We run a horticultural research station with a teaching workshop, and we need a tracked strawberry picking manipulator: a small self-propelled carriage that carries a manipulator. It must find ripe fruit on table-top rows, pick it without bruising it, and put it down. Students will program it, open it and repair it with hand tools, a lathe and a small mill.

It works in greenhouses, on level paths with short ramps. Floors are wet and soiled. It must turn on the spot between rows and fold up for storage. Students need a screen on the machine. Our chargers and spare tools are fixed, so it must suit them. A stop must remove drive power even if the software hangs or one part of the stop circuit fails, and it must also work by radio.

| Need | Target or limit |
|---|---|
| Quantity | 20 a year |
| Cost | €30,000 each; €10,000 for all tooling |
| Folded size | 900 long, 480 wide, 1,150 mm high at most |
| Mass | 100 kg at most |
| Payload at tool face | 2 kg |
| Fruit | up to 50 g and 45 mm across |
| Picking zone | 350 mm beyond the machine's side, 0.7 to 1.2 m above the floor |
| Travel | at least 0.5 m/s; ramps of 1 in 10 |
| Ground clearance | at least 30 mm |
| Supply | 48 V; 3.5 h at a mean 250 W; battery exchangeable |
| Tool face | ISO 9409-1-31.5-4-M5 |
| Person leaning on the front edge of whatever carries the manipulator | 300 N |
| Push on the screen | 100 N |
| Stone under one spot of a track | 800 N |
| Surroundings | soil and splash kept from battery and electrics |

# The design

**Getting the wrist to the fruit**

The picking zone sets the layout. At 1.2 m the gripper should come in level, so the wrist itself must rise to 1.2 m. An arm standing straight on the body, whose top is at 306 mm, would have its shoulder at 505 mm. The wrist would then need 695 mm of reach just to get up there. A longer arm is heavier and folds badly into 900 mm. I put a fixed column under the arm instead, which brings the shoulder to 785 mm.

The upper link is 250 mm. The forearm is 290 mm with an 88 mm offset, so elbow to wrist is √(290² + 88²) = 303 mm and the wrist reaches 553 mm. At 1.2 m that leaves √(553² − 415²) = 365 mm sideways. Adding 44 mm of shoulder offset and 244 mm to the open jaws, less 215 mm of half width, gives 438 mm beyond the side. The offset also lets the forearm fold back over the upper arm, which keeps the stowed height near 1,010 mm.

A three-axis gantry would be cheaper, but it cannot turn the gripper round a leaf or along a leaning stem. I take six axes.

**Standing and turning on wet paths**

Four wheels with contact patches of 80 x 50 mm would press at 981 N / 16,000 mm² = 61 kPa at the 100 kg limit. Two tracks 80 mm wide with 380 mm on the floor press at 16 kPa on soft ground. Tracks cost more torque in a turn. With friction of 0.8, the turning moment is 0.8 × 981 × 0.38 / 4 = 75 N m. Over a 312 mm gauge and an 88.6 mm pitch radius that is 21 N m at each sprocket, about 25 with rolling drag. The worm gear motors give 25 N m rated and 50 peak. A 1 in 10 ramp needs about 200 N with drag, and the pair pushes with 564 N. At 400°/s the machine travels at 0.62 m/s.

I set each track to 900 N a strand, so an idler carries 1,800 N, 51 mm outside the hull. Its hollow C45 axle is weakest where it narrows to 15 mm for the bearings, and sees 1,800 × 13 / 297 = 79 MPa there. The same pull bends the side plate with 92 N m. If a strip 80 mm high carries it, less the 9 mm slot, 6 mm plate sees 215 MPa. A 3 mm plate would see four times that, so the sides are 6 mm S355. Wheels, idlers and sprockets are acetal, which does not rust. The track is bought, with cords and steel cross cores moulded in.

The battery lies low between the tracks: 48 V × 20 Ah = 960 Wh, or 3.8 h at 250 W. It slides out forwards in a drawer after four screws are undone, and unplugs itself as it moves. The drawer's front squeezes a gasket round the doorway.

With the arm out sideways at full payload, about 11 kg hangs some 380 mm from the centre. Against the track's middle that tips with 24 N m, while the rest of the machine holds with over 100.

**Six joints in a slim arm**

Payload alone asks 2 × 9.81 × 0.647 = 12.7 N m of the shoulder. With the arm's own weight I estimate 36. A motor in line with the reducer would need 47 + 50 = 97 mm between cheeks that stand 100 mm apart, leaving no room for a far bearing. I set the 200 W motor beside the reducer, 88 mm further along the arm, and join them by a belt, which keeps the arm's milled body 72 mm wide. The motor's 0.32 N m × 1.6 × 120 at 66 % efficiency gives about 40 N m, matching the reducer's rating. The elbow uses the same motor at 120:1 for about 25 N m; its reducer is rated at 24 and I estimate a need of 17. Crossed roller bearings in the reducers carry one side of shoulder and elbow, and thin 30 x 42 bearings the other.

Roll and pitch use one 50 W motor type, rated through their reducers at 5.4 and 5 N m. The payload asks 2 × 9.81 × 0.094 = 1.8 N m of the pitch joint, under 3 with the wrist. The base has a hollow 100:1 unit rated at 40 N m; on level ground it only accelerates the arm. The last joint is rated at 3.5 N m and has no brake, because the gripper's imbalance is small.

The harness runs inside the first five joints with its plugs already on: 12 mm plugs through base and shoulder, 9 mm beyond. Tubes that turn only with the joint keep it off the fast-spinning bores of base and roll. The gripper's lead runs outside, under the wrist. The camera lead would be one cable too many in there, so it hangs in a free loop to a spring reel on the column.

**Cutting a stem, not squeezing a berry**

A cup would have to touch the fruit and could bruise it. I hold the stem between sponge pads and cut just above them. Fingers on simple pivots would bring the blade in at an angle that changes with stem thickness, so each finger rides on a parallelogram with 40 mm links. Two geared cranks let one servo close both. The jaws open to 51 mm. A brief 2.6 N m gives 2.6 / (2 × 0.040 × cos 6°) = 33 N, about 28 after friction. I allow 15 N for the cut and 5 N for the pads; both need trying on real stems.

**Twenty a year, and almost no tooling money**

The tooling limit settles the processes. Six printed shapes cover the arm and guide its cable; even at €3,000 a mould they would cost €18,000, so they are PA12 powder prints. Die-cast arm links fail for the same reason. They are milled from 6061. The body is mostly laser-cut and folded steel, and the hull's seams are welded tight. Pins, axles, hubs and caps are turned. Reducers, motors, drives, camera and screen are bought. If the track maker charges for a mould, that comes out of the same allowance.

The column is 120 x 80 x 3 mm tube. The arm's platform is 6 mm plate with a spliced front end. Leaning on the front edge bends the 90 x 4 mm splice to 300 × 65.5 / 240 = 82 MPa.

**Keeping it dry, and stopping it**

The body's electrics lie in a closed bay between deck and skirt, with foam seals and two gasketed lids. The shell above is open; it hides cables and carries the breaker and two stop buttons. On one long side its half comes off and carries no wires, so that side's button stands on the edge of the arm's platform. Without it, someone caught there by the arm might reach neither the rear button nor the radio. Two contactors stand in series, each in its own stop channel, and either one cuts drive power. The arm's brake supply also needs both channels, so five arm joints lock without help from firmware. Buttons, radio and computer watchdog each act on both channels.

**Building and servicing**

Hull and running gear come first, then the deck with column and electrics, skirt, shell, arm plate and the arm's base with its two cheeks. The upper arm is built on the bench with its elbow and lowered between the cheeks; a pilot pin and trunnion centre it before the output screws are tightened. Forearm, wrist, gripper, screen and battery follow. To tension a track, one removes the guard, slackens one M8 bolt and turns a nut at the front. Half the shell carries no wires and comes off with two thumb screws.

**Check against the brief**

The model does not yet include four things required below before release: the barrier under the track guards, a case for the tool board, seals on the arm's covers and a guide for the camera's loop.

- Quantity: met; 20 a year is one in 2.6 weeks, and nothing needs a production line.
- Cost: not costed. Printed covers, milled links, folded sheet and shared motors serve it. Quotes must settle it, and the €10,000 for tooling with any track mould.
- Folded size: met, about 798 x 431 x 1,010 mm.
- Mass: to be tested. I plan on 77 kg, but a sum of the pieces comes nearer 88; both are under 100.
- Payload: not yet shown. I estimate 36 of the shoulder's rated 40 N m, for a load centred on the tool face in place of the gripper. That leaves only about a tenth in hand, and a centre 200 mm further out uses it up, so the arm's weight must be summed before release.
- Fruit: size met, since the jaws open 51 mm; cutting and holding 50 g to be tested. So are finding ripe fruit and setting it down unbruised, once the software is written.
- Picking zone: met, 438 mm at 1.2 m and more at 0.7 m.
- Travel: 0.62 m/s and the ramp met by calculation; grip on wet ramps to be tested. So is turning on the spot, which takes all of the motors' rated 25 N m at the 100 kg limit, though only half of their peak; their heating in repeated turns must be worked out.
- Ground clearance: met. The track guards' lower edge is 31 mm above the floor, where one at 15 mm would miss the need by half, and the hull between the tracks clears it by 35 mm. Tread wear of 1 mm uses up the guards' margin, so their height must be settled with the barrier. But 13.5 mm stand open above the track's lower run, and fingers can reach the wheels there. Keeping them out is missed: before release a barrier must be worked out that closes this gap and still lets the track rise when a stone lifts it between two wheels. The guards' slots are 6 mm wide, since at 17 mm a finger would reach the wheels 13 mm behind them too.
- Supply: 48 V met, and 3.8 h from a new, full pack. The 3.5 h take 875 of its 960 Wh, so a pack that has lost a tenth of its capacity falls short. Whether an aged pack must still last 3.5 h is open with the buyer; if so, it must exceed 20 Ah. So is whether the chargers suit the 58.4 V, 8 A socket. The battery exchanges through the front.
- Tool face: met, with four M5 threads on a 31.5 mm circle and a 20 mm H7 register.
- 300 N lean: met, 82 MPa; at a corner, twist adds 47 MPa of shear, together 116 of S235's 235 MPa.
- 100 N on the screen: met, 83 MPa in the stand with the push at the top edge; at a corner, twist adds 30 MPa of shear, together 98 of the same 235.
- 800 N stone: met. With the load mid-track, the road axle sees 800 × 36 / 136 = 212 MPa at its shoulder. Under the outer rim it is about 380 MPa, above the yield of normalised C45, so the road axles are turned from quenched and tempered 42CrMo4, which yields at about 750 MPa in this thickness. There the stone also tips the axle's foot with 800 × 0.0795 = 64 N m. Over the foot's edge, 8.5 mm from the middle, that asks 7.5 kN of the M8 screw behind it. Of class 8.8 and tightened to 25 N m, it clamps with about 25 / (0.2 × 0.008) = 15,600 N.
- Soil and splash: missed on the arm, where the tool board is bare and the covers lack seals; both must be closed. The rest is to be tested.
- Stop: two channels and radio provided; fault behaviour to be tested.
- Repair: hand tools open it, and pins and hubs suit the lathe. Whether the 330 mm upper arm fits the buyer's mill must be asked.

Some weak spots remain. There is no suspension, so this machine is for smooth paths. The tool can reach the machine's own body in extreme poses, so software must fence it. The camera's loop could catch on foliage, and needs a guide along the arm.

design.py (build123d, millimetres) builds the pieces and their assembly, and ends with product, the parts list, where each made piece names the folder of its shop programs. Its other words: bodies: what moves as one, the first standing still; joins: how the copies of a body hold; joints: a tree, each at 0 in the pose drawn; loops: pins that close a linkage; couples: gears, screws, belts and cables; rolls: how it runs on the floor; cables: drawn only; order: each copy with the way it comes from, and how far; show: about six seconds of the product at work; along: threaded on before the wire is fixed; yearly: how many are made in a year; spec: the ratings, loads, sizes and flows of such a product; drives: what moves each axis; tools: tool points with their payload; tolerances: datums, sizes and fits that matter, by piece. Part 1 of 5:

FILE: design.py
"""Tracked strawberry picker: two rubber tracks, a folded steel body, a six-axis arm and a stem gripper."""
import math
from contextlib import contextmanager
from types import SimpleNamespace as Sizes

from build123d import *


UP, DOWN, NEAR, FAR, FRONT, REAR = (0, 0, 1), (0, 0, -1), (0, -1, 0), (0, 1, 0), (-1, 0, 0), (1, 0, 0)
STANDS, HANGS = (Align.CENTER, Align.CENTER, Align.MIN), (Align.CENTER, Align.CENTER, Align.MAX)
SIDES, FLIP = (-1, 1), Rot(180, 0, 0)


def at(x, y, z, way=UP):
    """A place whose z axis points along way: out of the face that a screw's head bears on."""
    return Location(Plane((x, y, z), x_dir=FAR if way[0] else REAR, z_dir=way))


def ring(place, pcd, count, start=0):
    return [place * Rot(0, 0, start + 360 * k / count) * Pos(pcd / 2, 0, 0) for k in range(count)]


def grid(place, dx, dy):
    return [place * Pos(x, y, 0) for x in sorted({-dx / 2, dx / 2}) for y in sorted({-dy / 2, dy / 2})]


def raised(places, height):
    return [place * Pos(0, 0, height) for place in places]


def polar(r, degrees):
    return r * math.cos(math.radians(degrees)), r * math.sin(math.radians(degrees))


UNDER = at(0, 0, 0, DOWN)

# ---- Standard sizes
PITCH = {2: 0.4, 2.5: 0.45, 3: 0.5, 4: 0.7, 5: 0.8, 6: 1, 8: 1.25, 10: 1.5, 16: 1}
TAP_DRILL = {2: 1.6, 2.5: 2.05, 3: 2.5, 4: 3.3, 5: 4.2, 6: 5, 8: 6.8, 10: 8.5, 16: 15}
CLEAR = {2: 2.4, 2.5: 2.9, 3: 3.4, 4: 4.5, 5: 5.5, 6: 6.6, 8: 9, 10: 11}
COUNTERBORE = {3: 6.2, 4: 7.8, 5: 9, 6: 11}
CAP_HEAD = {2: 3.8, 2.5: 4.5, 3: 5.5, 4: 7, 5: 8.5, 6: 10, 8: 13}
SOCKET = {2: 1.5, 2.5: 2, 3: 2.5, 4: 3, 5: 4, 6: 5, 8: 6}
HEXAGON = {5: (8, 3.5), 6: (10, 4), 8: (13, 5.3), 10: (16, 6.4)}  # across flats, head height
LEAD_IN, PLAY, TIGHT = 0.5, 0.02, 0.02  # chamfer at seats; radial play that comes off a pilot; radial grip on a bearing
PIN_GRIP = 0.02  # a pin that only its hole keeps in is pressed into one that is reamed this much smaller
PIN_ROOM, DOWEL_POSITION = 0.1, 0.02  # room round a pin where a spigot does the centring; position zone of dowel holes
SLOT_WASHERS = {2.5: (2.7, 6, 0.5), 4: (4.3, 9, 0.8)}  # ISO 7089, under the heads of screws that clamp in slots

# ---- Running gear
HULL_Y, HULL_T, SIDE_T, HULL_X, HULL_FLOOR, HULL_TOP, HULL_FLANGE = 105, 3, 6, (-241, 281), 41, 220, 134
HULL_IN, SIDE_BEND, WALL_TOP = HULL_Y - SIDE_T, 10, HULL_TOP - 0.5
GASKET_T, HULL_FOOT = 2, 35  # foam gaskets as squeezed; lower edge of the track plates and the front frame
END_WALL_X = (HULL_X[0] + GASKET_T, HULL_X[1] - 6)
TRACK_MID, TRACK_W, CARCASS, LUG_H, LUGS = 51, 80, 8, 9.5, 24  # TRACK_MID is measured from the hull's side
# The track keeps its length at its cords, CORD outside its inner face, so pockets and teeth are spaced on that line
TRACK_PITCH, CORD, GUIDE_H, SPROCKET_TEETH, IDLER_R, ROAD_R, DISC_W = 26.5, 4, 9, 21, 70, 32, 20
SPROCKET_R = SPROCKET_TEETH * TRACK_PITCH / math.tau - CORD
TOOTH, DRIVE_POCKET = [(-1.5, 6), (6, 3.2)], [(-1, 8.6), (1.5, 5.5), (6.5, 3.6)]  # (height, half width)
# A hardened steel core is moulded in across the track between each two pockets, just inside the cords. Its middle rides on the 20 mm
# rim of idler and sprocket and takes the tooth; its wings carry both bands of cords, which sink 0.2 mm at 900 N a strand
CORE = (2.5, 10, 76)  # thickness, width and length
TREAD = CARCASS + LUG_H
TRACK_RUN = (2 * LUGS * TRACK_PITCH - math.pi * (SPROCKET_R + IDLER_R + 2 * CORD)) / 2
TRACK_RUN -= (SPROCKET_R - IDLER_R) ** 2 / TRACK_RUN  # the upper run slopes
SPROCKET = (203, TREAD + SPROCKET_R)
IDLER = (SPROCKET[0] - TRACK_RUN, TREAD + IDLER_R)
TAKE_UP, SLACKEN = 6, 16  # the idler's travel; 32 mm of slack lifts the horns over its rim
ROAD_WHEELS = [(x, TREAD + ROAD_R) for x in (-89.5, 0, 89.5)]
ROAD_BEARINGS, IDLER_BEARINGS, SHAFT_BEARINGS = (15, 77), (38, 55), (-SIDE_T, 19)  # along their axles
GEARBOX_W, GEARBOX_PCD, HUB_PCD, KEYS, KEY_L = 78, 64, 54, (-34, 45.5), 25
GUARD_OUT, GUARD_T, GUARD_BOLTS = 97, 3, [(-55, 70), (55, 70)]
GUARD = [(-208, 31), (252, 31), (295, 104), (291, 152), (234, 192), (-198, 163), (-247, 94), (-247, 71)]
SLOTS, SLOT_FIRST, SLOT_STEP, SLOT_L, SLOT_W, SLOT_LEAN = 12, (-186, 113), (35.7, 1.4), 70, 6, 53
BATTERY, BATTERY_X, DRAWER_T, FOAM_T = (300, 150, 140), -55, 5, 3.5
TRAY_Y, TRAY_END, DRAWER_TRAVEL = 81, 190, 355  # TRAY_Y is a half width
DOORWAY = [(43.5, 82.5), (53, 82.5), (53, 79.5), (209.5, 79.5)]  # (height, half width): wide for the drawer's floor, narrow for the battery
RAIL = [(0, 0), (14, 0), (14, 12), (0, 12), (0, 8.6), (5, 8.6), (5, 3), (0, 3)]  # its section, outward and up
RAIL_L = 354
RAILS = [Pos(END_WALL_X[0] + SIDE_T + RAIL_L / 2, 0, HULL_FLOOR) * Rot(0, 0, turn) * Pos(0, TRAY_Y - 4.5, 0) for turn in (180, 0)]
RAIL_SCREWS = [at(80 * k, 9.5, 12) for k in range(-2, 3)]
BATTERY_Z = HULL_FLOOR + RAIL[-1][1] + DRAWER_T
DRAWER_STOP = at(-215, 55, HULL_FLOOR - HULL_T, DOWN)
STRAP_SCREWS = grid(at(BATTERY_X, 0, BATTERY_Z + 2), BATTERY[0] + 24, 16)
DRAWER_FACE = at(HULL_X[0] - DRAWER_T, 0, (HULL_FOOT + WALL_TOP) / 2, FRONT)
DRAWER_SCREWS = grid(DRAWER_FACE, 180, 132)
HANDLE, HANDLE_PITCH, HANDLE_THREAD = at(HULL_X[0] - DRAWER_T, 0, 165, FRONT), 96, 12
HANDLE_SEALS, BONDED_SEAL = grid(at(0, 0, -DRAWER_T, DOWN), HANDLE_PITCH, 0), (5.7, 9, 1)  # under the heads of the handle's screws
PLUG_Y, PLUG_H, PLUG_PINS = -42, 18, 16  # the battery's shrouded plug, on its top at the rear
# Each track is tensioned from outside: a self-locking nut on the front frame draws the block, and a bolt through the idler's axle clamps it
BLOCK_X, BLOCK_T, DRAW_STUD = (-38, 30), 14, (60, 14)  # DRAW_STUD: its length, and how deep it sits in the block
DRAW_NUTS = {side: at(END_WALL_X[0], side * (HULL_IN - BLOCK_T / 2), IDLER[1], FRONT) for side in SIDES}
STUD_SEAT = at(BLOCK_X[0], 0, -SIDE_T - BLOCK_T / 2, FRONT)

# Turned sections: (radius, height) round the outline
WHEEL_SEAT, AXLE_R, IDLER_AXLE_R = 16 - 2 * TIGHT, 6 + TIGHT / 4, 7.5 + TIGHT / 4  # for 6201 and 6002 bearings, tight enough for warm acetal
ROAD_WHEEL = [(WHEEL_SEAT, 15), (ROAD_R, 15), (ROAD_R, 30), (10, 30), (10, 72), (ROAD_R, 72), (ROAD_R, 87), (WHEEL_SEAT, 87), (WHEEL_SEAT, 77),
              (13, 77), (13, 76), (7, 76), (7, 26), (13, 26), (13, 25), (WHEEL_SEAT, 25)]
ROAD_AXLE = [(0, 0), (9, 0), (9, 15), (AXLE_R, 15), (AXLE_R, 91), (0, 91)]
IDLER_WHEEL = [(WHEEL_SEAT, 38), (23, 38), (23, 41), (IDLER_R, 41), (IDLER_R, 61), (23, 61), (23, 64), (WHEEL_SEAT, 64), (WHEEL_SEAT, 55), (13.5, 55), (13.5, 47), (WHEEL_SEAT, 47)]
IDLER_AXLE = [(4.25, 0), (22, 0), (22, 8), (12, 8), (12, 34), (9.5, 34), (9.5, 38), (IDLER_AXLE_R, 38), (IDLER_AXLE_R, 68), (4.25, 68)]
ROAD_GROOVE, IDLER_GROOVE = (87, 88.1, 5.75), (64, 65.1, 7.15)  # from, to, radius: for DIN 471 12 x 1 and 15 x 1 circlips
SHAFT_SEAT = 21 - TIGHT / 2  # for 6004 bearings, 25 apart
BEARING_HOUSING = [(SHAFT_SEAT, -SIDE_T), (24, -SIDE_T), (24, 0), (39, 0), (39, 8), (26, 8), (26, 31), (SHAFT_SEAT, 31), (SHAFT_SEAT, 19), (18.5, 19), (18.5, 6), (SHAFT_SEAT, 6)]
BEARING_SPACER = [(10.1, 6), (12.5, 6), (12.5, 19), (10.1, 19)]
SPROCKET_SHAFT = [(0, -54), (10 - PLAY, -54), (10 - PLAY, -9), (12.5, -9), (12.5, -SIDE_T), (10 + TIGHT / 4, -SIDE_T), (10 + TIGHT / 4, 60), (0, 60)]
SPROCKET_HUB = [(10 + PLAY, 31), (13.5, 31), (13.5, 33), (34, 33), (34, 41), (17 - PLAY, 41), (17 - PLAY, 61), (10 + PLAY, 61)]
GUARD_SPACER = [(0, 0), (7, 0), (7, GUARD_OUT), (0, GUARD_OUT)]

# ---- Body
SHEET_T, DECK_T, SEAM = 1.5, 5, 0.06
DECK_Z = HULL_TOP + DECK_T
BAY_X, BAY_HALF, SEAL_W, SEAL_T = 17, (252, 106.5), 6, 3  # the closed room for the electrics, between deck and skirt
DECK_SCREWS = [at(BAY_X + x, side * 124, DECK_Z) for x in (-240, -80, 80, 240) for side in SIDES]
BAY_WALLS = [Pos(BAY_X, 0, 0) * Rot(0, 0, turn) for turn in (0, 180)]
BAY_HOLE = at(BAY_HALF[0] + SHEET_T, -30, DECK_Z + 45, REAR)
RECEPTACLE = at(BATTERY_X + BATTERY[0] / 2 + 12.5, PLUG_Y, HULL_TOP)
RECEPTACLE_SCREWS = grid(at(0, 0, DECK_T), 0, 40)
SKIRT_Z, SKIRT_EDGE, SKIRT_HEM = 306, 253, 230
SKIRT_TOP, SKIRT_Y, SKIRT_X, NOSE, TAIL = (275, 128), 214, (-259, 332), (-344, 120), (424, 100)
POSTS = grid(at(0, 0, DECK_Z), 450, 170)
POST_H = SKIRT_Z - SHEET_T - DECK_Z
SKIRT_POST = [(0, 0), (8, 0), (8, POST_H), (0, POST_H)]
SHELL_Z, SHELL_X, SHELL_TOP_Y, SHELL_FOOT_Y, SHELL_END = 499, 227, 77, 124, (270, 89)
SHELL_GAP = 0.6  # between the two halves
KNOBS = grid(at(0, 0, SKIRT_Z + SHEET_T), 520, 230)
SHELL_REAR = at(SHELL_END[0], 0, SKIRT_Z, (SHELL_Z - SKIRT_Z, 0, SHELL_END[0] - SHELL_X)) * Pos(0, 0, SHEET_T)
SHELL_FAR = at(0, SHELL_FOOT_Y, SKIRT_Z, (0, SHELL_Z - SKIRT_Z, SHELL_FOOT_Y - SHELL_TOP_Y)) * Pos(0, 0, SHEET_T)
BREAKER, BREAKER_PITCH = SHELL_REAR * Pos(0, 152, 0), 56
CHARGER, CHARGER_PITCH = at(TAIL[0] + SHEET_T, -60, 240, REAR), 46
TAIL_STUD = at(TAIL[0], 0, SKIRT_EDGE, (SKIRT_Z - SHEET_T - SKIRT_EDGE, 0, TAIL[0] - SKIRT_TOP[0])) * Pos(0, 13, SHEET_T)
COLUMN_X, COLUMN, FLANGE_T, HEAD_T = -28, (120, 80, 3), 8, 6
PLATE_Z, PLATE_T, PLATE_X, PLATE_W, PLATE_SEAM = 586, 6, 225, 150, -159
COLUMN_H = PLATE_Z - PLATE_T - DECK_Z - FLANGE_T - HEAD_T
COLUMN_SEAMS, SEAM_Z, SEAM_W, SEAM_DEPTH = 90, (90, COLUMN_H - 4), 5, 1  # two lines down each broad face
COLUMN_HOLE, SEAL_Z = (172, 118), SKIRT_Z - SHEET_T - SEAL_T  # the skirt goes over the column's head
LIDS, LID, LID_T, LID_LAND = grid(at(COLUMN_X, 0, SKIRT_Z), 282, 0), (100, 200), 4, 14
LID_SCREWS = [p for span in ((LID[0] - LID_LAND, 144), (LID[0] - LID_LAND, 0), (0, LID[1] - LID_LAND)) for p in grid(at(0, 0, GASKET_T + LID_T), *span)]
ENTRY_STEP, ENTRY_H = 18, 17  # split frames with a grommet for each cable: place and cable sizes
ENTRIES = {"Power cable entry": (at(0, -86, SKIRT_Z), (4, 7, 7, 7)), "Signal cable entry": (at(-35, 86, SKIRT_Z), (5, 5, 5, 5, 5, 5))}
FLANGE_HOLES = grid(at(0, 0, FLANGE_T), 144, 102)
HEAD_SCREWS = grid(at(COLUMN_X, 0, PLATE_Z - PLATE_T - HEAD_T, DOWN), 144, 70)
SUPPLY_CLAMP = at(COLUMN_X - 28, -COLUMN[1] / 2, 420, NEAR)
CABLE_GUIDE, GUIDE_EYE, GUIDE_PITCH = SHELL_FAR * at(-203, -188, -SHEET_T, DOWN), (0, 8, 21), 24
REEL, REEL_SIZE, REEL_PITCH = at(COLUMN_X, COLUMN[1] / 2, 390, FAR), (116, 38), 130  # the camera lead's spring reel
REEL_SCREWS, REEL_NOZZLE = ring(at(0, 0, 3), REEL_PITCH, 2, -56), Rot(0, 0, 200) * at(REEL_SIZE[0] / 2 + 11, 0, REEL_SIZE[1] / 2, REAR)
COLUMN_THREADS = [Pos(-COLUMN_X, 0, -DECK_Z - FLANGE_T) * REEL * p for p in raised(REEL_SCREWS, -3)]
# Stop and reset lie in a niche low in the rear wall, under the screen and away from the arm's work; a second stop stands on the far wall,
# and a third across the near edge of the arm's platform, which takes the push on it
STATION_W, STATION_H, NICHE, NICHE_DEPTH = 68, 53, (124, 84), 74
REAR_STATION = Sizes(length=106, at=SHELL_REAR * Pos(0, 78, -NICHE_DEPTH) * Rot(0, 0, 180), buttons=(at(-22, 0, STATION_H), at(26, 0, STATION_H)))
SIDE_STATION = Sizes(length=68, at=SHELL_FAR * Pos(-150, -80, 0) * Rot(0, 0, 180), buttons=(at(0, 0, STATION_H),))
NEAR_STATION = Sizes(length=68, at=at(-50, -PLATE_W / 2 - SHEET_T, PLATE_Z - 2, NEAR), buttons=(at(0, 0, STATION_H),))
SCREEN_LEAN, SCREEN_SIZE, SCREEN_X, STAND_T = 60, (150, 216, 10), 202, 4
SCREEN = Pos(SCREEN_X, 0, PLATE_Z) * Rot(0, SCREEN_LEAN, 0)
SCREEN_SCREWS = grid(at(-92, 0, -STAND_T, DOWN), 50, 50)  # VESA 50
STAND_SCREWS = grid(at(SCREEN_X - 32, 0, PLATE_Z - PLATE_T, DOWN), 0, 44)
# Electrics on the deck: length, width, height and places
ELECTRICS = {"Vision computer": ((110, 90, 45), [Pos(-169, 38, DECK_Z) * Rot(0, 0, 90)]),
             "Track driver": ((110, 54, 32), [Pos(238, 0, DECK_Z) * Rot(0, 0, 90)]),
             "Converter": ((74, 36, 24), [Pos(0, 86, DECK_Z)]),
             "Fuse block": ((74, 36, 30), [Pos(-171, -52, DECK_Z)]),
             "Contactor": ((44, 36, 48), [Pos(x, -86, DECK_Z) for x in (9, 83)]),
             "Precharge resistor": ((30, 18, 14), [Pos(80, -38, DECK_Z) * Rot(0, 0, 90)]),
             "Radio receiver": ((40, 28, 15), [Pos(-167, -90, DECK_Z)])}
STANDOFF_H, BOARD_SIZE, BOARD_HOLES = 8, (110, 58, 1.6), (102, 50)
BOARD = Pos(94.5, 47, DECK_Z + STANDOFF_H) * Rot(0, 0, 90)
# The stop board's sockets: place of pin 1, turn and number of pins
BOARD_SOCKETS = {"24V in": (40, 24, 0, 2), "Rear stop and reset": (49, -17, 90, 6), "Side stop": (49, 3, 90, 4), "Radio failsafe": (-36, 24, 0, 4),
                 "Computer": (-20, 24, 0, 7), "Contactor A": (-49, 8, 90, 4), "Contactor B": (-49, -15.5, 90, 4), "Arm brakes": (4, 24, 0, 3),
                 "Precharge": (34, -24, 0, 5), "Near stop": (18, 24, 0, 4)}

# ---- Axes of the arm, in its folded pose
BASE_X, SHOULDER_X, SHOULDER_Z = 53, -44, 199
UPPER_L, ELBOW_OFFSET, FORE_L, FLANGE_X = 250, 88, 290, 94
UPPER_RISE, FORE_RISE, TOOL_RISE = 21, 18, 13
BASE = Pos(BASE_X, 0, PLATE_Z)
UPPER = BASE * Pos(SHOULDER_X, 0, SHOULDER_Z) * Rot(0, -UPPER_RISE, 0)  # origin on J2, x toward J3
FORE = UPPER * Pos(UPPER_L, 0, 0) * Rot(0, UPPER_RISE - FORE_RISE, 0) * Pos(-FORE_L, 0, ELBOW_OFFSET)  # origin on J5, x toward the elbow
WRIST = FORE * Rot(0, FORE_RISE + TOOL_RISE, 0) * Rot(0, 0, 180)  # origin on J5, x toward the fingertips

# ---- Bought drive units. Bolt circles and dowel holes are (diameter, count, first angle).
HOLLOW_20 = Sizes(flange=95, t=8, body=74, depth=25.5, face=19, low=-31.5, bore=21, shaft=26, out=62, end=34, mount=(84, 12, 15), bolts=(46, 8, 22.5), pin=(46, 1, 0), m=4, drive=(27.5, 6, 0))
HOLLOW_14 = Sizes(flange=74, t=7, body=54, depth=26, face=19, low=-32.5, bore=14, shaft=18, out=45, end=27, mount=(64, 8, 22.5), bolts=(34, 8, 22.5), pin=(34, 1, 0), m=3, drive=(20.5, 6, 0))
UNIT_20 = Sizes(body=70, face=47, out=52, mount=(52, 6, 0), bolts=(30, 8, 0), pin=(36, 1, 22.5), m=5, stub=(8, 17))
UNIT_17 = Sizes(body=62, face=33, out=44, mount=(50, 6, 0), bolts=(34, 6, 0), pin=(34, 1, 270), m=4, stub=(8, 18.5))
PITCH_UNIT = Sizes(body=36, face=35, out=30, mount=(45, 4, 45), bolts=(18, 4, 45), pin=(22, 1, 90), m=3, stub=(5, 8.5))
ROLL_UNIT = Sizes(body=38, face=27, out=33, mount=(32, 40), bolts=(28, 4, 45), m=3, motor=(33, 3, 90))
FLAT_SERVO = Sizes(frame=56, length=50, pilot=22, mount=(47, 4, 45), m=4, shaft=(8, 17))
SMALL_SERVO = Sizes(frame=28, length=56, pilot=12, mount=(28, 4, 45), m=2.5, shaft=(5, 15))
WRIST_SERVO = Sizes(frame=37, length=31, pilot=18, shaft=(5, 12))
SHOULDER_BELT = Sizes(pitch=3, width=9, small=20, large=32, centres=88.3, land=0.38, back=0.8)
ELBOW_BELT = Sizes(pitch=3, width=9, small=20, large=24, centres=75, land=0.38, back=0.8)
ROLL_BELT = Sizes(pitch=2, width=6, small=24, large=48, centres=25.9, land=0.25, back=0.4)
PITCH_BELT = Sizes(pitch=2, width=6, small=24, large=24, centres=106, land=0.25, back=0.4)
SINGLE_DRIVE, DUAL_DRIVE, BUS_BOARD = (32, 26, 14), (40, 30, 20), (30, 22, 8)  # two decks, with their sockets on top

# ---- Base and shoulder (heights above the arm plate)
FOOT_W, FOOT_T, BARREL_R, BARREL_Z, TABLE_R, TABLE_Z, J1_SEAT = 146, 10, 69, 8, 71, 136, 107
FOOT_BOLTS, FOOT_DOWELS = grid(at(0, 0, FOOT_T), 124, 124), grid(at(0, 0, 0, DOWN), 100, 0)
BARREL_SCREWS = ring(at(0, 0, 0, DOWN), 130, 6)
CARRIER_SCREWS = [Rot(0, 0, a) * at(BARREL_R - 0.2, 0, 102, REAR) for a in (45, 135, 225, 315)]
LEDGE_Z, TABLE_UNDER, FLANGE_R = 97, 123.5, 55.5  # the carrier's flange is bolted down on the barrel's ledge
LEDGE_SCREWS, LEDGE_DOWEL = ring(at(0, 0, J1_SEAT), 2 * FLANGE_R, 6, 30), at(FLANGE_R, 0, LEDGE_Z)
J1_STOP, STOP_PIN = 163, (8, 22)  # the turntable's pin meets one of two in the carrier, just past the range
TABLE_PIN = at(FLANGE_R, 0, TABLE_Z)
CARRIER_PINS = [Rot(0, 0, side * (J1_STOP + 2 * math.degrees(math.asin(STOP_PIN[0] / 2 / FLANGE_R)))) * at(FLANGE_R, 0, J1_SEAT) for side in SIDES]
TABLE_PLUGS = grid(at(0, -20, TABLE_Z), 108, 0)  # they close the threads for lifting eyes
EARTH_SCREW, BASE_LABEL = Rot(0, 0, 315) * at(BARREL_R - 0.2, 0, 60, REAR), Pos(0, 0, 14) * Rot(0, 0, 196)
DRAIN = at(45, -20, BARREL_Z)
J1_UNIT, STATOR_Z, BRAKE_Z, ENCODER_Z, REGISTER = at(0, 0, J1_SEAT), 61, 40, 32, 67  # brake and encoder centre in the carrier's bore
BRAKE_SCREWS = ring(at(0, 0, ENCODER_Z, DOWN), 77, 3)
J1_DRIVE = at(0, 44, BARREL_Z)
BOX_BACK, BOX_FACE, BOX_W, BOX_H, BOX_Z = -64, -78, 50, 66, 45
BOX_SCREWS, SOCKETS = grid(at(0, BOX_FACE, BOX_Z, NEAR), 40, 56) + [at(0, BOX_FACE, BOX_Z + 28, NEAR)], grid(at(0, BOX_FACE, 54, NEAR), 22, 0)
SERVICE_PLUG = (16, -112, 2)  # it hangs on its lead, with its mouth to the side
BARREL = [(61, BARREL_Z), (BARREL_R, BARREL_Z), (BARREL_R, 114), (64, 114), (64, 121), (62, 121), (62, LEDGE_Z), (50.5, LEDGE_Z), (50.5, 85), (61, 85)]
CARRIER = [(REGISTER / 2, 54), (43, 54), (43, LEDGE_Z), (61.95, LEDGE_Z), (61.95, J1_SEAT), (37, J1_SEAT), (37, 80), (35 + PLAY, 80), (35 + PLAY, STATOR_Z), (REGISTER / 2, STATOR_Z)]
ROTOR_SHAFT = [(17.3, 26), (20 - PLAY, 26), (20 - PLAY, 54), (21 - PLAY, 54), (21 - PLAY, 71), (22.5, 71), (22.5, 79.5), (17 + PLAY, 79.5), (17 + PLAY, 75.5), (10.5, 75.5), (10.5, 67.5), (17.3, 67.5)]
HUB_FLAT, ROTOR_GROOVE = 19, (ENCODER_Z - 1.85, ENCODER_Z, 18.75)  # groove for a DIN 471 40 x 1.75 circlip
TURNTABLE = [(68, 115), (TABLE_R, 115), (TABLE_R, TABLE_Z), (9, TABLE_Z), (9, 128), (15, 128), (15, 126), (31 + PLAY, 126), (31 + PLAY, TABLE_UNDER), (68, TABLE_UNDER)]
BASE_LINER, ROLL_LINER = (18, 1.5, 108), (12, 1, 70)  # tube, wall, length
ARM_R, CHEEK_IN, CHEEK_OUT, CHEEK_ROUND = 40, 50, 64, 3
CHEEK = [(-47, TABLE_Z), (44, TABLE_Z), (44, 152), (35, 182), (SHOULDER_X + 25, SHOULDER_Z + 31), (SHOULDER_X - 30, SHOULDER_Z - 26)]
CHEEK_SCREWS = {side: grid(at(0, side * 56, TABLE_UNDER + 5, DOWN), 34, 0) for side in SIDES}
CHEEK_DOWELS = {side: grid(at(0, side * 56, TABLE_Z, DOWN), 60, 0) for side in SIDES}
NAMEPLATE, NAMEPLATE_HOLES = at(0, -CHEEK_OUT, 155, NEAR), (45, 24)
CAP_R, CAP_T = 30, 4
CAP_SCREWS = ring(at(0, 0, CAP_T), 50, 6)
SHOULDER_CAP = at(SHOULDER_X, -CHEEK_OUT, SHOULDER_Z, NEAR) * Rot(0, 0, 30)
# The harness goes in with its plugs on
BIG_PLUG, SMALL_PLUG = 12, 9  # through J1 and J2; beyond
CHEEK_WAY, WINDOW_TURN = 47, 30  # the cheek's groove slopes down from the trunnion's window, which lies between two screws
SHOULDER_TRUNNION = at(SHOULDER_X, CHEEK_OUT, SHOULDER_Z, FAR) * Rot(0, 0, CHEEK_WAY - WINDOW_TURN)
SCREW_ROOM = 10  # under the near cap, for the output's screws
J2_OUTPUT = at(SHOULDER_X, SCREW_ROOM - CHEEK_OUT, SHOULDER_Z, NEAR)
PILOT_CAP = [(0, -2.5), (20.5 - PLAY, -2.5), (20.5 - PLAY, 0), (CAP_R, 0), (CAP_R, CAP_T - 1), (CAP_R - 1, CAP_T), (0, CAP_T)]
PILOT_PIN = [(0, -21.5), (7 - PLAY / 2, -21.5), (7 - PLAY / 2, 0), (10, 0), (10, SCREW_ROOM - 3), (0, SCREW_ROOM - 3)]
CABLE_WINDOW, WINDOW_D = Rot(0, 0, WINDOW_TURN) * at(15.5, 0, -7.5, REAR), BIG_PLUG + 2
THIN_SEAT = 21 + PLAY  # a thin bearing's outer ring is set in retaining compound, and its inner ring floats on the trunnion
TRUNNION_CAP = [(12, -22), (15 - PLAY / 2, -22), (15 - PLAY / 2, 0), (CAP_R, 0), (CAP_R, CAP_T - 1), (CAP_R - 1, CAP_T), (0, CAP_T), (0, 1), (12, 1)]

# ---- Upper arm
ARM_Y, SPLIT_Y, FORK_X, ROOM, WEB = 36, -22, 208, (44, 204, 29.5), (9, 14)  # ROOM: from, to, half width
J2_UNIT, J2_MOTOR = at(0, WEB[0], 0, NEAR), at(SHOULDER_BELT.centres, WEB[0], 0, FAR)
J3_UNIT, J3_MOTOR = at(UPPER_L, 30, 0, NEAR), at(UPPER_L - ELBOW_BELT.centres, 30, 0, FAR)
ARM_DRIVE = at(125, WEB[1], 0, FAR) * Rot(0, 0, 90)
WEB_WAY, WEB_WAY_DEPTH = 25.7, 39  # a cable way passes the web on each side of the drive
TRAY_AT, TRAY_H, TRAY_T = at(0, WEB[1], 0, FAR), 13, 1.2  # it keeps the cable off the shoulder's belt drive
TRAY_SCREWS = grid(at(50, 0, 4), 0, 46)
SIDE_SCREW = at(213, -29, ARM_R)
RIM = 34  # screw lines along both edges
PLATE_SCREWS = [at(x, -ARM_Y + 5, side * RIM, NEAR) for x in (52, 125, 187) for side in SIDES]
PLATE_DOWELS = [at(x, SPLIT_Y, z, NEAR) for x, z in ((38, -RIM), (38, RIM))]
MOTOR_COVER_SCREWS = [at(x, -ARM_Y - 2.5, side * RIM, NEAR) for x in (65, 138, 198) for side in SIDES]
BELT_COVER_SCREWS = [at(x, ARM_Y + 2.5, side * (RIM + 1), FAR) for x in (52, 138, 215) for side in SIDES] + [at(UPPER_L + RIM + 1, ARM_Y + 2.5, 0, FAR)]
MOTOR_COVER = [(51, 25, 23, 2), (54, 29, 20, 8), (58, 31, 19, 11.5), (64, 32, 19, 13), (120, 37, 27, 13), (165, 37, 29, 8), (209, 37, 29, 8), (215, 37, 35, 2)]  # x, half widths at foot and crown, height
RING_H, RING_SEAT, RING_WAY = 13, 6, (BIG_PLUG + 3, 6.5)  # RING_WAY: width and depth of the notch that passes the harness
RING_AT, RING_SCREWS = at(0, ARM_Y, 0, FAR), [Rot(0, 0, a) * Pos(35.5, 0, 8) for a in (75, 145, 215, 285)]
RING_DOWELS = [Rot(0, 0, a) * Pos(35.5, 0, 0) for a in (110, 250)]
BEARING_RING = [(19, 0), (ARM_R, 0), (ARM_R, RING_H), (THIN_SEAT, RING_H), (THIN_SEAT, RING_SEAT), (19, RING_SEAT)]
# A 3 mm setting pin passes through both links of J2 and of J3 in the folded pose, where their encoders are zeroed
J2_ZERO, J3_ZERO = Pos(-35, 0, RING_H), at(UPPER_L, ARM_Y, -35, FAR)
ELBOW_TRUNNION = at(UPPER_L, -ARM_Y, 0, NEAR) * Rot(0, 0, 180)

# ---- Elbow, forearm and wrist
NECK_R, NECK_Y, SADDLE_R, SADDLE_X, SADDLE_FLOOR = 38, 21, 37, (222, 246, 328), -35
HOOD_R, HOOD_X, HOOD_HEM, HOOD_BAND, COVER_T = 40, (209, 341), -37, (14, 0.8), 2.5  # HOOD_BAND: height and step of the hem
HOOD_END, HOOD_CHIN, HOOD_SEAM = 14, 11, (1, 0.6)  # radii of its rear end and lower rear corner; width and depth of the seam round that end
HOOD_SCREWS = [at(x, side * (HOOD_R + HOOD_BAND[1]), -30, (0, side, 0)) for x in (227, 268, 310) for side in SIDES]
J3_OUTPUT = at(FORE_L, 30 - UNIT_17.face, -ELBOW_OFFSET, NEAR)
J3_SCREWS, ELBOW_WAY = ring(J3_OUTPUT * Pos(0, 0, 3.5), *UNIT_17.bolts), at(FORE_L, -9.4, SADDLE_FLOOR)  # the cable passes between two heads
J4_UNIT, J4_SWING = at(SADDLE_X[0], 0, 0, FRONT), -51  # the motor lies low on the far side
J4_MOTOR = at(270, *polar(ROLL_BELT.centres, J4_SWING), FRONT)
PULLEY_RECESS = 2.5  # it centres the large pulley on the end of the hollow shaft
J4_DRIVE = at(312, -16, SADDLE_FLOOR)
J4_STOP = Rot(0, 0, 45) * Pos(32, 0, 0)  # a pin through the reducer's flange; the screw on the collar meets it at 168 degrees
BRACKET_SCREWS = grid(at(279, -15, SADDLE_FLOOR + 2), 0, 16)
FORE_R, FORE_Y, FORK_Y, FORK_L, COLLAR_X = 30, 36, 27, 84, 182
COLLAR = [(20.5, -20), (25 - PLAY, -20), (25 - PLAY, 0), (37, 0), (41, 4), (41, 16), (39, 18), (26, 18), (26, 23.5), (22.5 + PLAY, 23.5), (22.5 + PLAY, 21),
          (11, 21), (11, 19), (ROLL_LINER[0] / 2, 19), (ROLL_LINER[0] / 2, 13), (20.5, 13)]
COLLAR_STOP = Rot(0, 0, 135) * Pos(32, 0, 18)
COLLAR_AT = at(COLLAR_X, 0, 0, REAR)
COLLAR_SCREWS = [at(x, side * 31, 0, (0, side, 0)) for x in (167, 176) for side in SIDES]
FORE_COVER_SCREWS = [at(x, -FORE_Y - 4, side * 26, NEAR) for x in (52, 115, 177) for side in SIDES]
J5_UNIT, J5_MOTOR = at(0, 34, 0, NEAR), at(PITCH_BELT.centres, FORK_Y, 0, FAR)
FORE_DRIVE = at(138, FORK_Y, 0, NEAR) * Rot(0, 0, 90)
TOOL_LEAD_HOLE = at(130, -20, -FORE_R, DOWN)
FORE_SCREW = at(126, 0, FORE_R)
WRIST_PIN = [(9.5, -15), (12.5 - PLAY / 2, -15), (12.5 - PLAY / 2, 0), (23, 0), (23, 3), (11, 3), (9.5, 1.5)]
WRIST_PIN_AT, WRIST_PIN_SCREWS = at(0, -31, 0, NEAR), ring(at(0, 0, 3), 36, 4, 45)
WRIST_R, WRIST_Y, WRIST_NOSE, WRIST_ROUND = 25, 23, 83, 4
J6_UNIT = at(WRIST_NOSE - 23, 0, 0, REAR)
J5_OUTPUT = at(0, 5, 0, FAR)
WRIST_COVER_SCREWS = [at(x, WRIST_Y + 3, side * z, FAR) for x, z in ((32, 18), (52, 18), (76, 15.5)) for side in SIDES]
TEACH_BUTTON = at(64, 33, 0, FAR)
TOOL_FLANGE = [(10, 0), (20, 0), (20, 7), (10, 7)]  # ISO 9409-1-31.5-4-M5
FLANGE_AT = at(FLANGE_X - 7, 0, 0, REAR)
FLANGE_THREADS, FLANGE_DOWEL = ring(at(0, 0, 7), 31.5, 4), ring(at(0, 0, 7), 31.5, 1, 45)
FLANGE_SCREWS = ring(at(0, 0, 3.5), *ROLL_UNIT.bolts)[1:]

# ---- Gripper: two parallelograms, geared together
ADAPTER_W, ADAPTER_T, BACK_T, ADAPTER_PITCH = 46, 6, 6, 33
FRAME_X = FLANGE_X + ADAPTER_T
# Three screws, reached from the front, and two dowels hold the whole gripper on its adapter
ADAPTER_DOWEL, *ADAPTER_SCREWS = grid(at(FRAME_X + BACK_T, 0, 0, REAR), ADAPTER_PITCH, ADAPTER_PITCH)
ADAPTER_DOWELS = [ADAPTER_DOWEL, FLANGE_AT * FLANGE_DOWEL[0] * Pos(0, 0, ADAPTER_T + BACK_T)]
# Crank and link lie in one plane, 20.7 apart when the blade meets the anvil; every pin is held at both ends
CRANK_PIVOT, LINK_PIVOT, LINK_L, LINK_T, LINK_END = (122, 24), (149, 6), 40, 4, 4.75
OPEN, SHUT, OVERTRAVEL = 48, 6, 1.5  # the links' angles to the tool's axis; the servo's travel past the anvil takes up all play
GEAR_MODULE, GEAR_TEETH, BACKLASH, SQUARE = 2, 24, 0.15, 5.5
HEEL, HEEL_ROOT, HEEL_END = polar(12, 128), 4, 2.5  # each crank's heel meets a post of the guard 3 degrees past open, with the teeth in mesh
PALM_Z, PALM_T, LINK_GAP, BUSH_FLANGE, GUARD_PLATE = -2, 10, 5, 0.75, 4
LINK_Z, GUARD_Z = PALM_Z + BUSH_FLANGE + LINK_T / 2, PALM_Z + LINK_GAP
FRAME_PINS = [at(CRANK_PIVOT[0], CRANK_PIVOT[1], PALM_Z), *grid(at(LINK_PIVOT[0], 0, PALM_Z), 0, 2 * LINK_PIVOT[1])]
KNUCKLE_PIN, KNUCKLE_T, KNUCKLE_PLATE_T = (LINK_PIVOT[0] - CRANK_PIVOT[0], LINK_PIVOT[1] - CRANK_PIVOT[1]), 3, 2
FINGER_W, FINGER_TOP, ANVIL_T, PAD_T, WORK_X = 8, 8, 4, 3, 68
FINGER_IN = LINK_PIVOT[1] + polar(LINK_L, SHUT)[1] - FINGER_W / 2 - PAD_T  # the pads meet as the blade meets the anvil
BLADE_Z, CUT_Y = FINGER_TOP + ANVIL_T / 2, 1  # the edge meets the middle of the anvil
FINGER = [(2.5, -15), (19, -15), (30, 1), (80, 1), (80, FINGER_TOP), (2.5, FINGER_TOP)]  # from the link's outer pin
FINGER_SCREWS, BLADE_SCREWS = grid(at(12.5, 0, FINGER_TOP), 8, 0), grid(at(WORK_X, 0, FINGER_TOP), 12, 0)
SERVO_AT = Pos(CRANK_PIVOT[0], -CRANK_PIVOT[1], PALM_Z - PALM_T)
SERVO_H, SERVO_HOLES, HORN_H, HORN_HOLES = 34, grid(at(0, 12, 0), 22, 40), 2.5, (16, 4, 45)
# From the servo's face: flange on the horn, journal in the palm, square in the crank, journal in the guard
SPINDLE = [(0, HORN_H), (10.8, HORN_H), (10.8, HORN_H + 2), (4, HORN_H + 2), (4, PALM_T + BUSH_FLANGE + LINK_T), (2, PALM_T + BUSH_FLANGE + LINK_T), (2, 19.5), (0, 19.5)]
HORN_SCREWS = ring(at(0, 0, HORN_H + 2), *HORN_HOLES)
GUARD_SCREWS = [*grid(at(109.5, 0, GUARD_Z + GUARD_PLATE), 0, 38), at(141, 0, GUARD_Z + GUARD_PLATE)]
CAMERA_AT = Pos(112, -12, PALM_Z - PALM_T - SERVO_H - 3)
CAMERA_SCREWS, CAMERA_SOCKET, TOOL_BOARD = grid(at(0, 0, 3), 20, 0), at(0, 0, -31, DOWN), at(-17, 0, -14, FRONT) * Rot(0, 0, 90)


# ---- Features that many pieces share; each works on the part being built
def disc(d, z0, z1, place=Pos(), mode=Mode.ADD):
    with Locations(place * Pos(0, 0, z0)):
        Cylinder(d / 2, z1 - z0, align=STANDS, mode=mode)


def block(xs, ys, zs, mode=Mode.ADD):
    with Locations((min(xs), min(ys), min(zs))):
        Box(*(abs(b - a) for a, b in (xs, ys, zs)), align=Align.MIN, mode=mode)


def bore(places, d, depth, start=0):
    with Locations(*raised(places, -start)):
        Cylinder(d / 2, depth, align=HANGS, mode=Mode.SUBTRACT)


def tap(places, m, depth, start=0):
    """A blind thread, with the tap drill three pitches deeper."""
    bore(places, m, depth, start)
    bore(places, TAP_DRILL[m], depth + 3 * PITCH[m], start)


def sink(places, small, large):
    with Locations(*places):
        Cone(small / 2, large / 2, (large - small) / 2, align=HANGS, mode=Mode.SUBTRACT)


def seat(place, d, depth):
    """A bore with a lead-in."""
    bore([place], d, depth)
    sink([place], d, d + 2 * LEAD_IN)


def countersunk(places, m, depth):
    bore(places, CLEAR[m], depth)
    sink(raised(places, 0.3), CLEAR[m], 2.24 * m + 0.6)


def counterbored(places, m, grip, above):
    bore(places, CLEAR[m], grip)
    bore(places, COUNTERBORE[m], above, -above)


def pad(place, length, width, radius, depth, mode=Mode.ADD):
    """A rounded rectangle extruded from place along its z axis."""
    with BuildSketch(Plane(place)) as outline:
        RectangleRounded(length, width, radius)
    extrude(outline.sketch, depth, dir=Plane(place).z_dir, mode=mode)


def pocket(place, length, width, radius, depth):
    pad(place, length, width, radius, -depth, Mode.SUBTRACT)


def slots(places, travel, width, depth):
    with BuildSketch(*[Plane(place) for place in places]) as outline:
        SlotCenterToCenter(travel, width)
    extrude(outline.sketch, -depth, dir=Plane(places[0]).z_dir, mode=Mode.SUBTRACT)


def across(sketch, y0, y1, mode=Mode.ADD):
    """Extrudes a side view (x, z) from y0 to y1."""
    extrude(Plane.XZ.offset(-y0) * sketch, y1 - y0, dir=FAR, mode=mode)


def along(sketch, x0, x1, mode=Mode.ADD):
    """Extrudes an end view (y, z) from x0 to x1."""
    extrude(Plane.YZ.offset(x0) * sketch, x1 - x0, dir=REAR, mode=mode)


def upward(sketch, z0, z1, mode=Mode.ADD):
    extrude(Plane.XY.offset(z0) * sketch, z1 - z0, dir=UP, mode=mode)


def polygon(points, mode=Mode.ADD):
    area = sum(a[0] * b[1] - a[1] * b[0] for a, b in zip(points, points[1:] + points[:1]))
    Polygon(*(points if area > 0 else points[::-1]), align=None, mode=mode)


def mirrored(flank):
    """The outline of a tooth or pocket from the (height, half width) points of one flank."""
    return [(x, side * y) for side in SIDES for x, y in flank[::-side]]


def broken(section):
    """A turned section with a lead-in on every square outside corner."""
    out = []
    for a, b, c in zip(section[-1:] + section, section, section[1:] + section[:1]):
        u, v = Vector(b) - Vector(a), Vector(c) - Vector(b)
        if b[0] and u.cross(v).Z > 0 and abs(u.dot(v)) < 1e-6 and min(u.length, v.length) > 1.2:
            out += [tuple(Vector(b) + way.normalized() * LEAD_IN)[:2] for way in (-u, v)]
        else:
            out.append(b)
    return out


def turned(section):
    with BuildSketch(Plane.XZ) as half:
        polygon(broken(section))
    revolve(half.sketch, Axis.Z)


def folded(panels, t, radius, gap=0):
    """Bent sheet from the corners of its flat panels. The metal lies on the side from which the first panel
    runs anticlockwise; each later panel is bent from the first earlier one that shares an edge with it."""
    panels = [[Vector(p) for p in panel] for panel in panels]
    edges = lambda panel: list(zip(panel, panel[1:] + panel[:1]))
    normal = lambda panel: sum((a.cross(b) for a, b in edges(panel)), Vector()).normalized()
    inset, bends = [[gap] * len(panel) for panel in panels], []
    for j in range(1, len(panels)):
        i, e, a, b = next((i, e, a, b) for i in range(j) for e, (a, b) in enumerate(edges(panels[i])) if a in panels[j] and b in panels[j])
        if (a, b) in edges(panels[j]):
            panels[j].reverse()
        f, way = edges(panels[j]).index((b, a)), (b - a).normalized()
        n, m = normal(panels[i]), normal(panels[j])
        angle = math.atan2(n.cross(m).dot(way), n.dot(m))
        r = radius if angle > 0 else -(radius + t)
        inset[i][e] = inset[j][f] = r * math.tan(angle / 2)
        bends.append((i, e, j, f, way, n, r, angle))
    flats, solids = [], []
    for panel, backs in zip(panels, inset):
        n, flat = normal(panel), []
        ways = [(b - a).normalized() for a, b in edges(panel)]
        for k, corner in enumerate(panel):
            u, v = ways[k - 1], ways[k]
            flat.append(corner + (v * backs[k - 1] - u * backs[k]) / u.cross(v).dot(n))
        flats.append(flat)
        solids.append(Solid.extrude(Face(Wire.make_polygon(flat)), n * t))
    for i, e, j, f, way, n, r, angle in bends:
        (a, b), (d, c) = edges(flats[i])[e], edges(flats[j])[f]
        a, b = a + way * max((c - a).dot(way), 0), b + way * min((d - b).dot(way), 0)
        edge = Face(Wire.make_polygon([a, b, b + n * t, a + n * t]))
        solids.append(Solid.revolve(edge, abs(math.degrees(angle)), Axis(a - n * r, way * angle)))
    add(solids[0].fuse(*solids[1:], tol=1e-4))


def motor_slots(motor, size, wall):
    """The motor slides 1 mm each way along x to tension its belt."""
    face = motor * Pos(0, 0, wall)
    slots([face], 2, size.pilot + 0.4, wall)
    slots([face * Pos(p.position) for p in ring(Pos(), *size.mount)], 2, 1.3 * size.m, wall)


def entry_screws(sizes):
    return grid(at(0, 0, -SHEET_T, DOWN), ENTRY_STEP * len(sizes) + 16, 0)


def station_screws(station):
    return grid(at(0, 10, -SHEET_T, DOWN), station.length - 26, 0)


def station_gland(station):
    return at(17 - station.length / 2, -18, 0, DOWN)


def station_holes(station):
    bore([station.at * p for p in station_screws(station)], CLEAR[4], SHEET_T)
    bore([station.at * station_gland(station)], 16, SHEET_T, -SHEET_T)


def drive_screws(place, size):
    return grid(place * Pos(0, 0, 3), size[0] - 6, 0)


def ear_screws(place, size):
    return grid(place * Pos(0, 0, 3), size[0] + 12, 0)


def hull_side(spot, side):
    """A place on the hull's side, z outward."""
    return at(spot[0], side * HULL_Y, spot[1], (0, side, 0))


def wrap(a, ra, b, rb, mode=Mode.ADD):
    """Adds to the sketch the outline of a band round two circles."""
    heading = math.degrees(math.atan2(b[1] - a[1], b[0] - a[0]))
    touch = math.degrees(math.acos((ra - rb) / math.dist(a, b)))
    spot = lambda centre, r, turn: Vector(centre) + Vector(polar(r, heading + turn))
    p, q, r, s = spot(a, ra, touch), spot(a, ra, -touch), spot(b, rb, -touch), spot(b, rb, touch)
    add(Face(Wire([Edge.make_three_point_arc(p, spot(a, ra, 180), q), Edge.make_line(q, r), Edge.make_three_point_arc(r, spot(b, rb, 0), s), Edge.make_line(s, p)])), mode=mode)


# ---- Running gear
def corner_ear(x0, x1, side):
    """It closes the gap between a track plate's bend and the deck."""
    radius = SIDE_BEND + SIDE_T
    with BuildSketch(mode=Mode.PRIVATE) as ear:
        polygon([(side * y, z) for y, z in ((HULL_IN - 2, WALL_TOP), (HULL_IN - 2, HULL_TOP - radius), (HULL_IN + 8, HULL_TOP - radius), (HULL_IN + 8, WALL_TOP))])
        with Locations((side * (HULL_IN + radius), HULL_TOP - radius)):
            Circle(radius + SEAM, mode=Mode.SUBTRACT)
    along(ear.sketch, x0, x1)


def make_hull():
    x0, x1 = END_WALL_X[0] + SIDE_T, END_WALL_X[1] - HULL_T
    strip = lambda a, b: [(x, y, z) for (x, z), y in ((a, HULL_IN), (b, HULL_IN), (b, -HULL_IN), (a, -HULL_IN))]
    with BuildPart() as hull:
        folded([strip((x0, HULL_FLOOR), (x1, HULL_FLOOR)), strip((x1, HULL_FLOOR), (x1, WALL_TOP))], HULL_T, HULL_T)
        for side in SIDES:
            corner_ear(x1, x1 + HULL_T, side)
        bore([rail * p for rail in RAILS for p in RAIL_SCREWS], 4, HULL_T, RAIL_SCREWS[0].position.Z)
        bore([DRAWER_STOP], 5, HULL_T)
    return hull.part


def door_plate(half, x0, x1):
    with BuildSketch(mode=Mode.PRIVATE) as outline, Locations((0, HULL_FOOT)):
        Rectangle(2 * half, WALL_TOP - HULL_FOOT, align=(Align.CENTER, Align.MIN))
    along(outline.sketch, x0, x1)


def doorway(x0, x1):
    with BuildSketch(mode=Mode.PRIVATE) as outline:
        polygon([(y, z) for z, y in mirrored(DOORWAY)])
        fillet(outline.vertices(), 1)
    along(outline.sketch, x0, x1, Mode.SUBTRACT)


def nut_notches():
    """They leave the two draw nuts free for a spanner with the drawer shut."""
    for side, nut in DRAW_NUTS.items():
        pad(nut * Pos(side * 10, 0, 0), 34, 20, 6, GASKET_T + DRAWER_T, Mode.SUBTRACT)


def make_front_frame():
    """It closes the hull round the battery's doorway, seats the drawer's gasket and takes both draw nuts."""
    x0, x1 = END_WALL_X[0], END_WALL_X[0] + SIDE_T
    with BuildPart() as frame:
        door_plate(HULL_IN, x0, x1)
        for side in SIDES:
            corner_ear(x0, x1, side)
        doorway(x0, x1)
        bore(DRAWER_SCREWS, 5, SIDE_T, DRAWER_T + GASKET_T)
        bore(DRAW_NUTS.values(), CLEAR[5], SIDE_T)
    return frame.part


def make_drawer_gasket():
    """It runs all round the doorway, and the drawer's front squeezes it by a third."""
    x0, x1 = END_WALL_X[0] - 1.5 * GASKET_T, END_WALL_X[0]
    with BuildPart() as gasket:
        door_plate(HULL_IN - 0.5, x0, x1)
        doorway(x0, x1)
        nut_notches()
        bore(DRAWER_SCREWS, CLEAR[6], DRAWER_T + GASKET_T)
    return gasket.part

def make_drawer_front():
    """It lands on the edges of both track plates, which set the gasket's squeeze."""
    with BuildPart() as front:
        door_plate(HULL_Y, HULL_X[0] - DRAWER_T, HULL_X[0])
        fillet(front.edges().filter_by(Axis.X), 3)
        nut_notches()
        bore(DRAWER_SCREWS, CLEAR[6], DRAWER_T)
        bore(grid(HANDLE, HANDLE_PITCH, 0), CLEAR[5], DRAWER_T)
    return front.part


def make_battery_drawer():
    """It slides out at the front between two rails, which unplugs the battery, until its slot meets the stop screw."""
    with BuildPart() as drawer:
        with BuildSketch(mode=Mode.PRIVATE) as floor:
            polygon(mirrored([(HULL_X[0], TRAY_Y), (TRAY_END - 16, TRAY_Y), (TRAY_END, TRAY_Y - 8)]))
        upward(floor.sketch, BATTERY_Z - DRAWER_T, BATTERY_Z)
        bore(STRAP_SCREWS, 4, DRAWER_T, 2)
        slots([at(DRAWER_STOP.position.X + DRAWER_TRAVEL / 2, DRAWER_STOP.position.Y, BATTERY_Z)], DRAWER_TRAVEL, 8, DRAWER_T)
        slots([at(TRAY_END - 28, 0, BATTERY_Z) * Rot(0, 0, 90)], 64, 26, DRAWER_T)  # rear hand hold
    return drawer.part


def make_drawer_rail():
    """Its groove guides the drawer and holds it down."""
    with BuildPart() as rail:
        with BuildSketch(mode=Mode.PRIVATE) as section:
            polygon(RAIL)
        along(section.sketch, -RAIL_L / 2, RAIL_L / 2)
        bore(RAIL_SCREWS, CLEAR[4], 12)
    return rail.part


def track_plate(side):
    (x0, x1), y = HULL_X[::side], side * HULL_IN
    strip = lambda a, b: [(x0, *a), (x0, *b), (x1, *b), (x1, *a)]
    folded([strip((y, HULL_FOOT), (y, HULL_TOP)), strip((y, HULL_TOP), (side * HULL_FLANGE, HULL_TOP))], SIDE_T, SIDE_BEND)
    bore([hull_side(p, side) for p in ROAD_WHEELS + GUARD_BOLTS], CLEAR[8], SIDE_T)
    bore([hull_side(SPROCKET, side)], 48.4, SIDE_T)
    bore(ring(hull_side(SPROCKET, side), GEARBOX_PCD, 4, 45), CLEAR[6], SIDE_T)
    slots([hull_side(IDLER, side) * Pos((SLACKEN - TAKE_UP) / 2, 0, 0)], SLACKEN + TAKE_UP, CLEAR[8], SIDE_T)
    bore(DECK_SCREWS, 6, SIDE_T, DECK_T)


def make_left_track_plate():
    with BuildPart() as plate:
        track_plate(-1)
    return plate.part


def make_right_track_plate():
    with BuildPart() as plate:
        track_plate(1)
    return plate.part


def make_battery_strap():
    """It runs over the battery from end to end, with an ear down each side."""
    half, wide, top = BATTERY[0] / 2 + 0.5, BATTERY[1] / 2 + 0.5, BATTERY_Z + BATTERY[2] + FOAM_T
    strip = lambda a, b: [(BATTERY_X + x, y, z) for (x, z), y in ((a, -15), (b, -15), (b, 15), (a, 15))]
    cross = [(-half, -15), (-15, -15), (-15, -wide), (15, -wide), (15, -15), (half, -15)]
    with BuildPart() as strap:
        folded([[(BATTERY_X + s * x, s * y, top) for s in (1, -1) for x, y in cross],
                *[strip((s * half, top), (s * half, BATTERY_Z)) for s in SIDES],
                *[strip((s * half, BATTERY_Z), (s * (half + 20), BATTERY_Z)) for s in SIDES],
                *[[(BATTERY_X + x, s * wide, z) for x, z in ((-15, top), (15, top), (15, top - 25), (-15, top - 25))] for s in SIDES]], 2, 2)
        bore(STRAP_SCREWS, CLEAR[4], 2)
    return strap.part


def make_deck():
    with BuildPart() as deck:
        pad(at(sum(HULL_X) / 2, 0, HULL_TOP), HULL_X[1] - HULL_X[0], 2 * HULL_FLANGE, 8, DECK_T)
        pocket(at(SPROCKET[0] - 40, 0, DECK_Z), 80, 202, 12, DECK_T)  # track motors
        pocket(at(COLUMN_X, 0, DECK_Z), 110, 70, 12, DECK_T)  # under the column
        pocket(RECEPTACLE * Pos(0, 0, DECK_T), 13, 25, 6, DECK_T)
        bore([RECEPTACLE * p for p in RECEPTACLE_SCREWS], CLEAR[4], DECK_T)
        bore(DECK_SCREWS + POSTS, CLEAR[6], DECK_T)
        bore([Pos(COLUMN_X, 0, DECK_Z) * p for p in FLANGE_HOLES], CLEAR[10], DECK_T, FLANGE_T)
        bore([p for size, places in ELECTRICS.values() for place in places for p in ear_screws(place, size)], 4, DECK_T, 3)
        bore(grid(BOARD, *BOARD_HOLES), 3, DECK_T, STANDOFF_H)
    return deck.part


def make_road_wheel():
    with BuildPart() as wheel:
        turned(ROAD_WHEEL)
    return wheel.part


def make_idler():
    with BuildPart() as wheel:
        turned(IDLER_WHEEL)
    return wheel.part


def circlip_groove(low, high, root):
    with BuildSketch(Plane.XZ) as groove, Locations((root, low)):
        Rectangle(3, high - low, align=Align.MIN)
    revolve(groove.sketch, Axis.Z, mode=Mode.SUBTRACT)


def make_road_axle():
    with BuildPart() as pin:
        turned(ROAD_AXLE)
        circlip_groove(*ROAD_GROOVE)
        tap([UNDER], 8, 16)
    return pin.part


def make_idler_axle():
    """The clamp bolt passes through it from outside."""
    with BuildPart() as pin:
        turned(IDLER_AXLE)
        circlip_groove(*IDLER_GROOVE)
    return pin.part


def make_tension_block():
    """It is the clamp bolt's nut, and covers the track plate's slot over the idler's whole travel."""
    with BuildPart() as slider:
        pad(at(sum(BLOCK_X) / 2, 0, -SIDE_T), BLOCK_X[1] - BLOCK_X[0], 36, 2, -BLOCK_T)
        bore([at(0, 0, -SIDE_T)], 8, BLOCK_T)
        tap([STUD_SEAT], 5, DRAW_STUD[1] + 1.5)
    return slider.part


def make_bearing_housing():
    with BuildPart() as housing:
        turned(BEARING_HOUSING)
        bore(ring(at(0, 0, 8), GEARBOX_PCD, 4, 45), CLEAR[6], 8)
    return housing.part


def make_bearing_spacer():
    with BuildPart() as spacer:
        turned(BEARING_SPACER)
    return spacer.part


def make_sprocket_shaft():
    with BuildPart() as shaft:
        turned(SPROCKET_SHAFT)
        slots([at(11, 0, z, REAR) * Rot(0, 0, 90) for z in KEYS], KEY_L - 6, 6, 4.5)  # DIN 6885 key seats
        tap([at(0, 0, 60)], 8, 18)
    return shaft.part


def make_sprocket_hub():
    with BuildPart() as hub:
        turned(SPROCKET_HUB)
        block((0, 12.8), (-3, 3), (31, 61), Mode.SUBTRACT)  # DIN 6885 keyway
        bore(ring(at(0, 0, 41), HUB_PCD, 4, 45), 6, 8)
    return hub.part


def make_sprocket():
    face = at(0, 0, TRACK_MID + DISC_W / 2)
    with BuildPart() as wheel:
        with BuildSketch(Plane(face)) as outline:
            Circle(SPROCKET_R)
            with PolarLocations(SPROCKET_R, SPROCKET_TEETH):
                polygon(mirrored(TOOTH))
            fillet([v for v in outline.vertices() if math.hypot(v.X, v.Y) > SPROCKET_R + 1], 1.5)
            fillet([v for v in outline.vertices() if abs(math.hypot(v.X, v.Y) - SPROCKET_R) < 0.01], 2.6)
            with PolarLocations(55, 5):
                Circle(14, mode=Mode.SUBTRACT)
        extrude(amount=-DISC_W)
        bore([face], 34, DISC_W)
        bore(ring(face, HUB_PCD, 4, 45), CLEAR[6], DISC_W)
    return wheel.part


def make_track_guard():
    with BuildPart() as guard:
        with BuildSketch() as outline:
            polygon(GUARD)
            fillet(outline.vertices(), 8)
            with Locations(*[(SLOT_FIRST[0] + k * SLOT_STEP[0], SLOT_FIRST[1] + k * SLOT_STEP[1]) for k in range(SLOTS)]):
                SlotCenterToCenter(SLOT_L, SLOT_W, rotation=SLOT_LEAN, mode=Mode.SUBTRACT)
            with Locations(*GUARD_BOLTS):
                Circle(CLEAR[8] / 2, mode=Mode.SUBTRACT)
        extrude(amount=GUARD_T / 2, both=True)
    return guard.part


def make_guard_spacer():
    with BuildPart() as spacer:
        turned(GUARD_SPACER)
        tap([at(0, 0, 0, DOWN), at(0, 0, GUARD_OUT)], 8, 16)
    return spacer.part


# ---- Body
def make_skirt_post():
    with BuildPart() as post:
        turned(SKIRT_POST)
        tap([at(0, 0, 0, DOWN), at(0, 0, POST_H)], 6, 14)
    return post.part


def make_bay_wall():
    """Two of these, bedded in sealant, close the room between deck and skirt."""
    (x, y), low, high = BAY_HALF, DECK_Z, SEAL_Z
    with BuildPart() as wall:
        folded([[(-x + SEAM, -y, low), (x, -y, low), (x, -y, high), (-x + SEAM, -y, high)],
                [(x, -y, low), (x, y - SEAM, low), (x, y - SEAM, high), (x, -y, high)],
                [(-x + SEAM, -y, low), (x, -y, low), (x, 2 - HULL_FLANGE, low), (-x + SEAM, 2 - HULL_FLANGE, low)]], SHEET_T, SHEET_T)
        bore([Pos(-BAY_X, 0, SHEET_T) * p for p in DECK_SCREWS], CLEAR[6], SHEET_T)
        bore([BAY_HOLE], 12, SHEET_T)
    return wall.part


def make_lid():
    """Plastic, so that the radio is not screened."""
    with BuildPart() as lid:
        pad(Pos(0, 0, GASKET_T), *LID, 8, LID_T)
        bore(LID_SCREWS, CLEAR[4], LID_T)
    return lid.part


def make_lid_gasket():
    """The lid squeezes it by a third."""
    with BuildPart() as gasket:
        pad(Pos(), *LID, 8, 1.5 * GASKET_T)
        pad(Pos(), LID[0] - 2 * LID_LAND, LID[1] - 2 * LID_LAND, 8, 1.5 * GASKET_T, Mode.SUBTRACT)
        bore(LID_SCREWS, CLEAR[4], GASKET_T + LID_T)
    return gasket.part
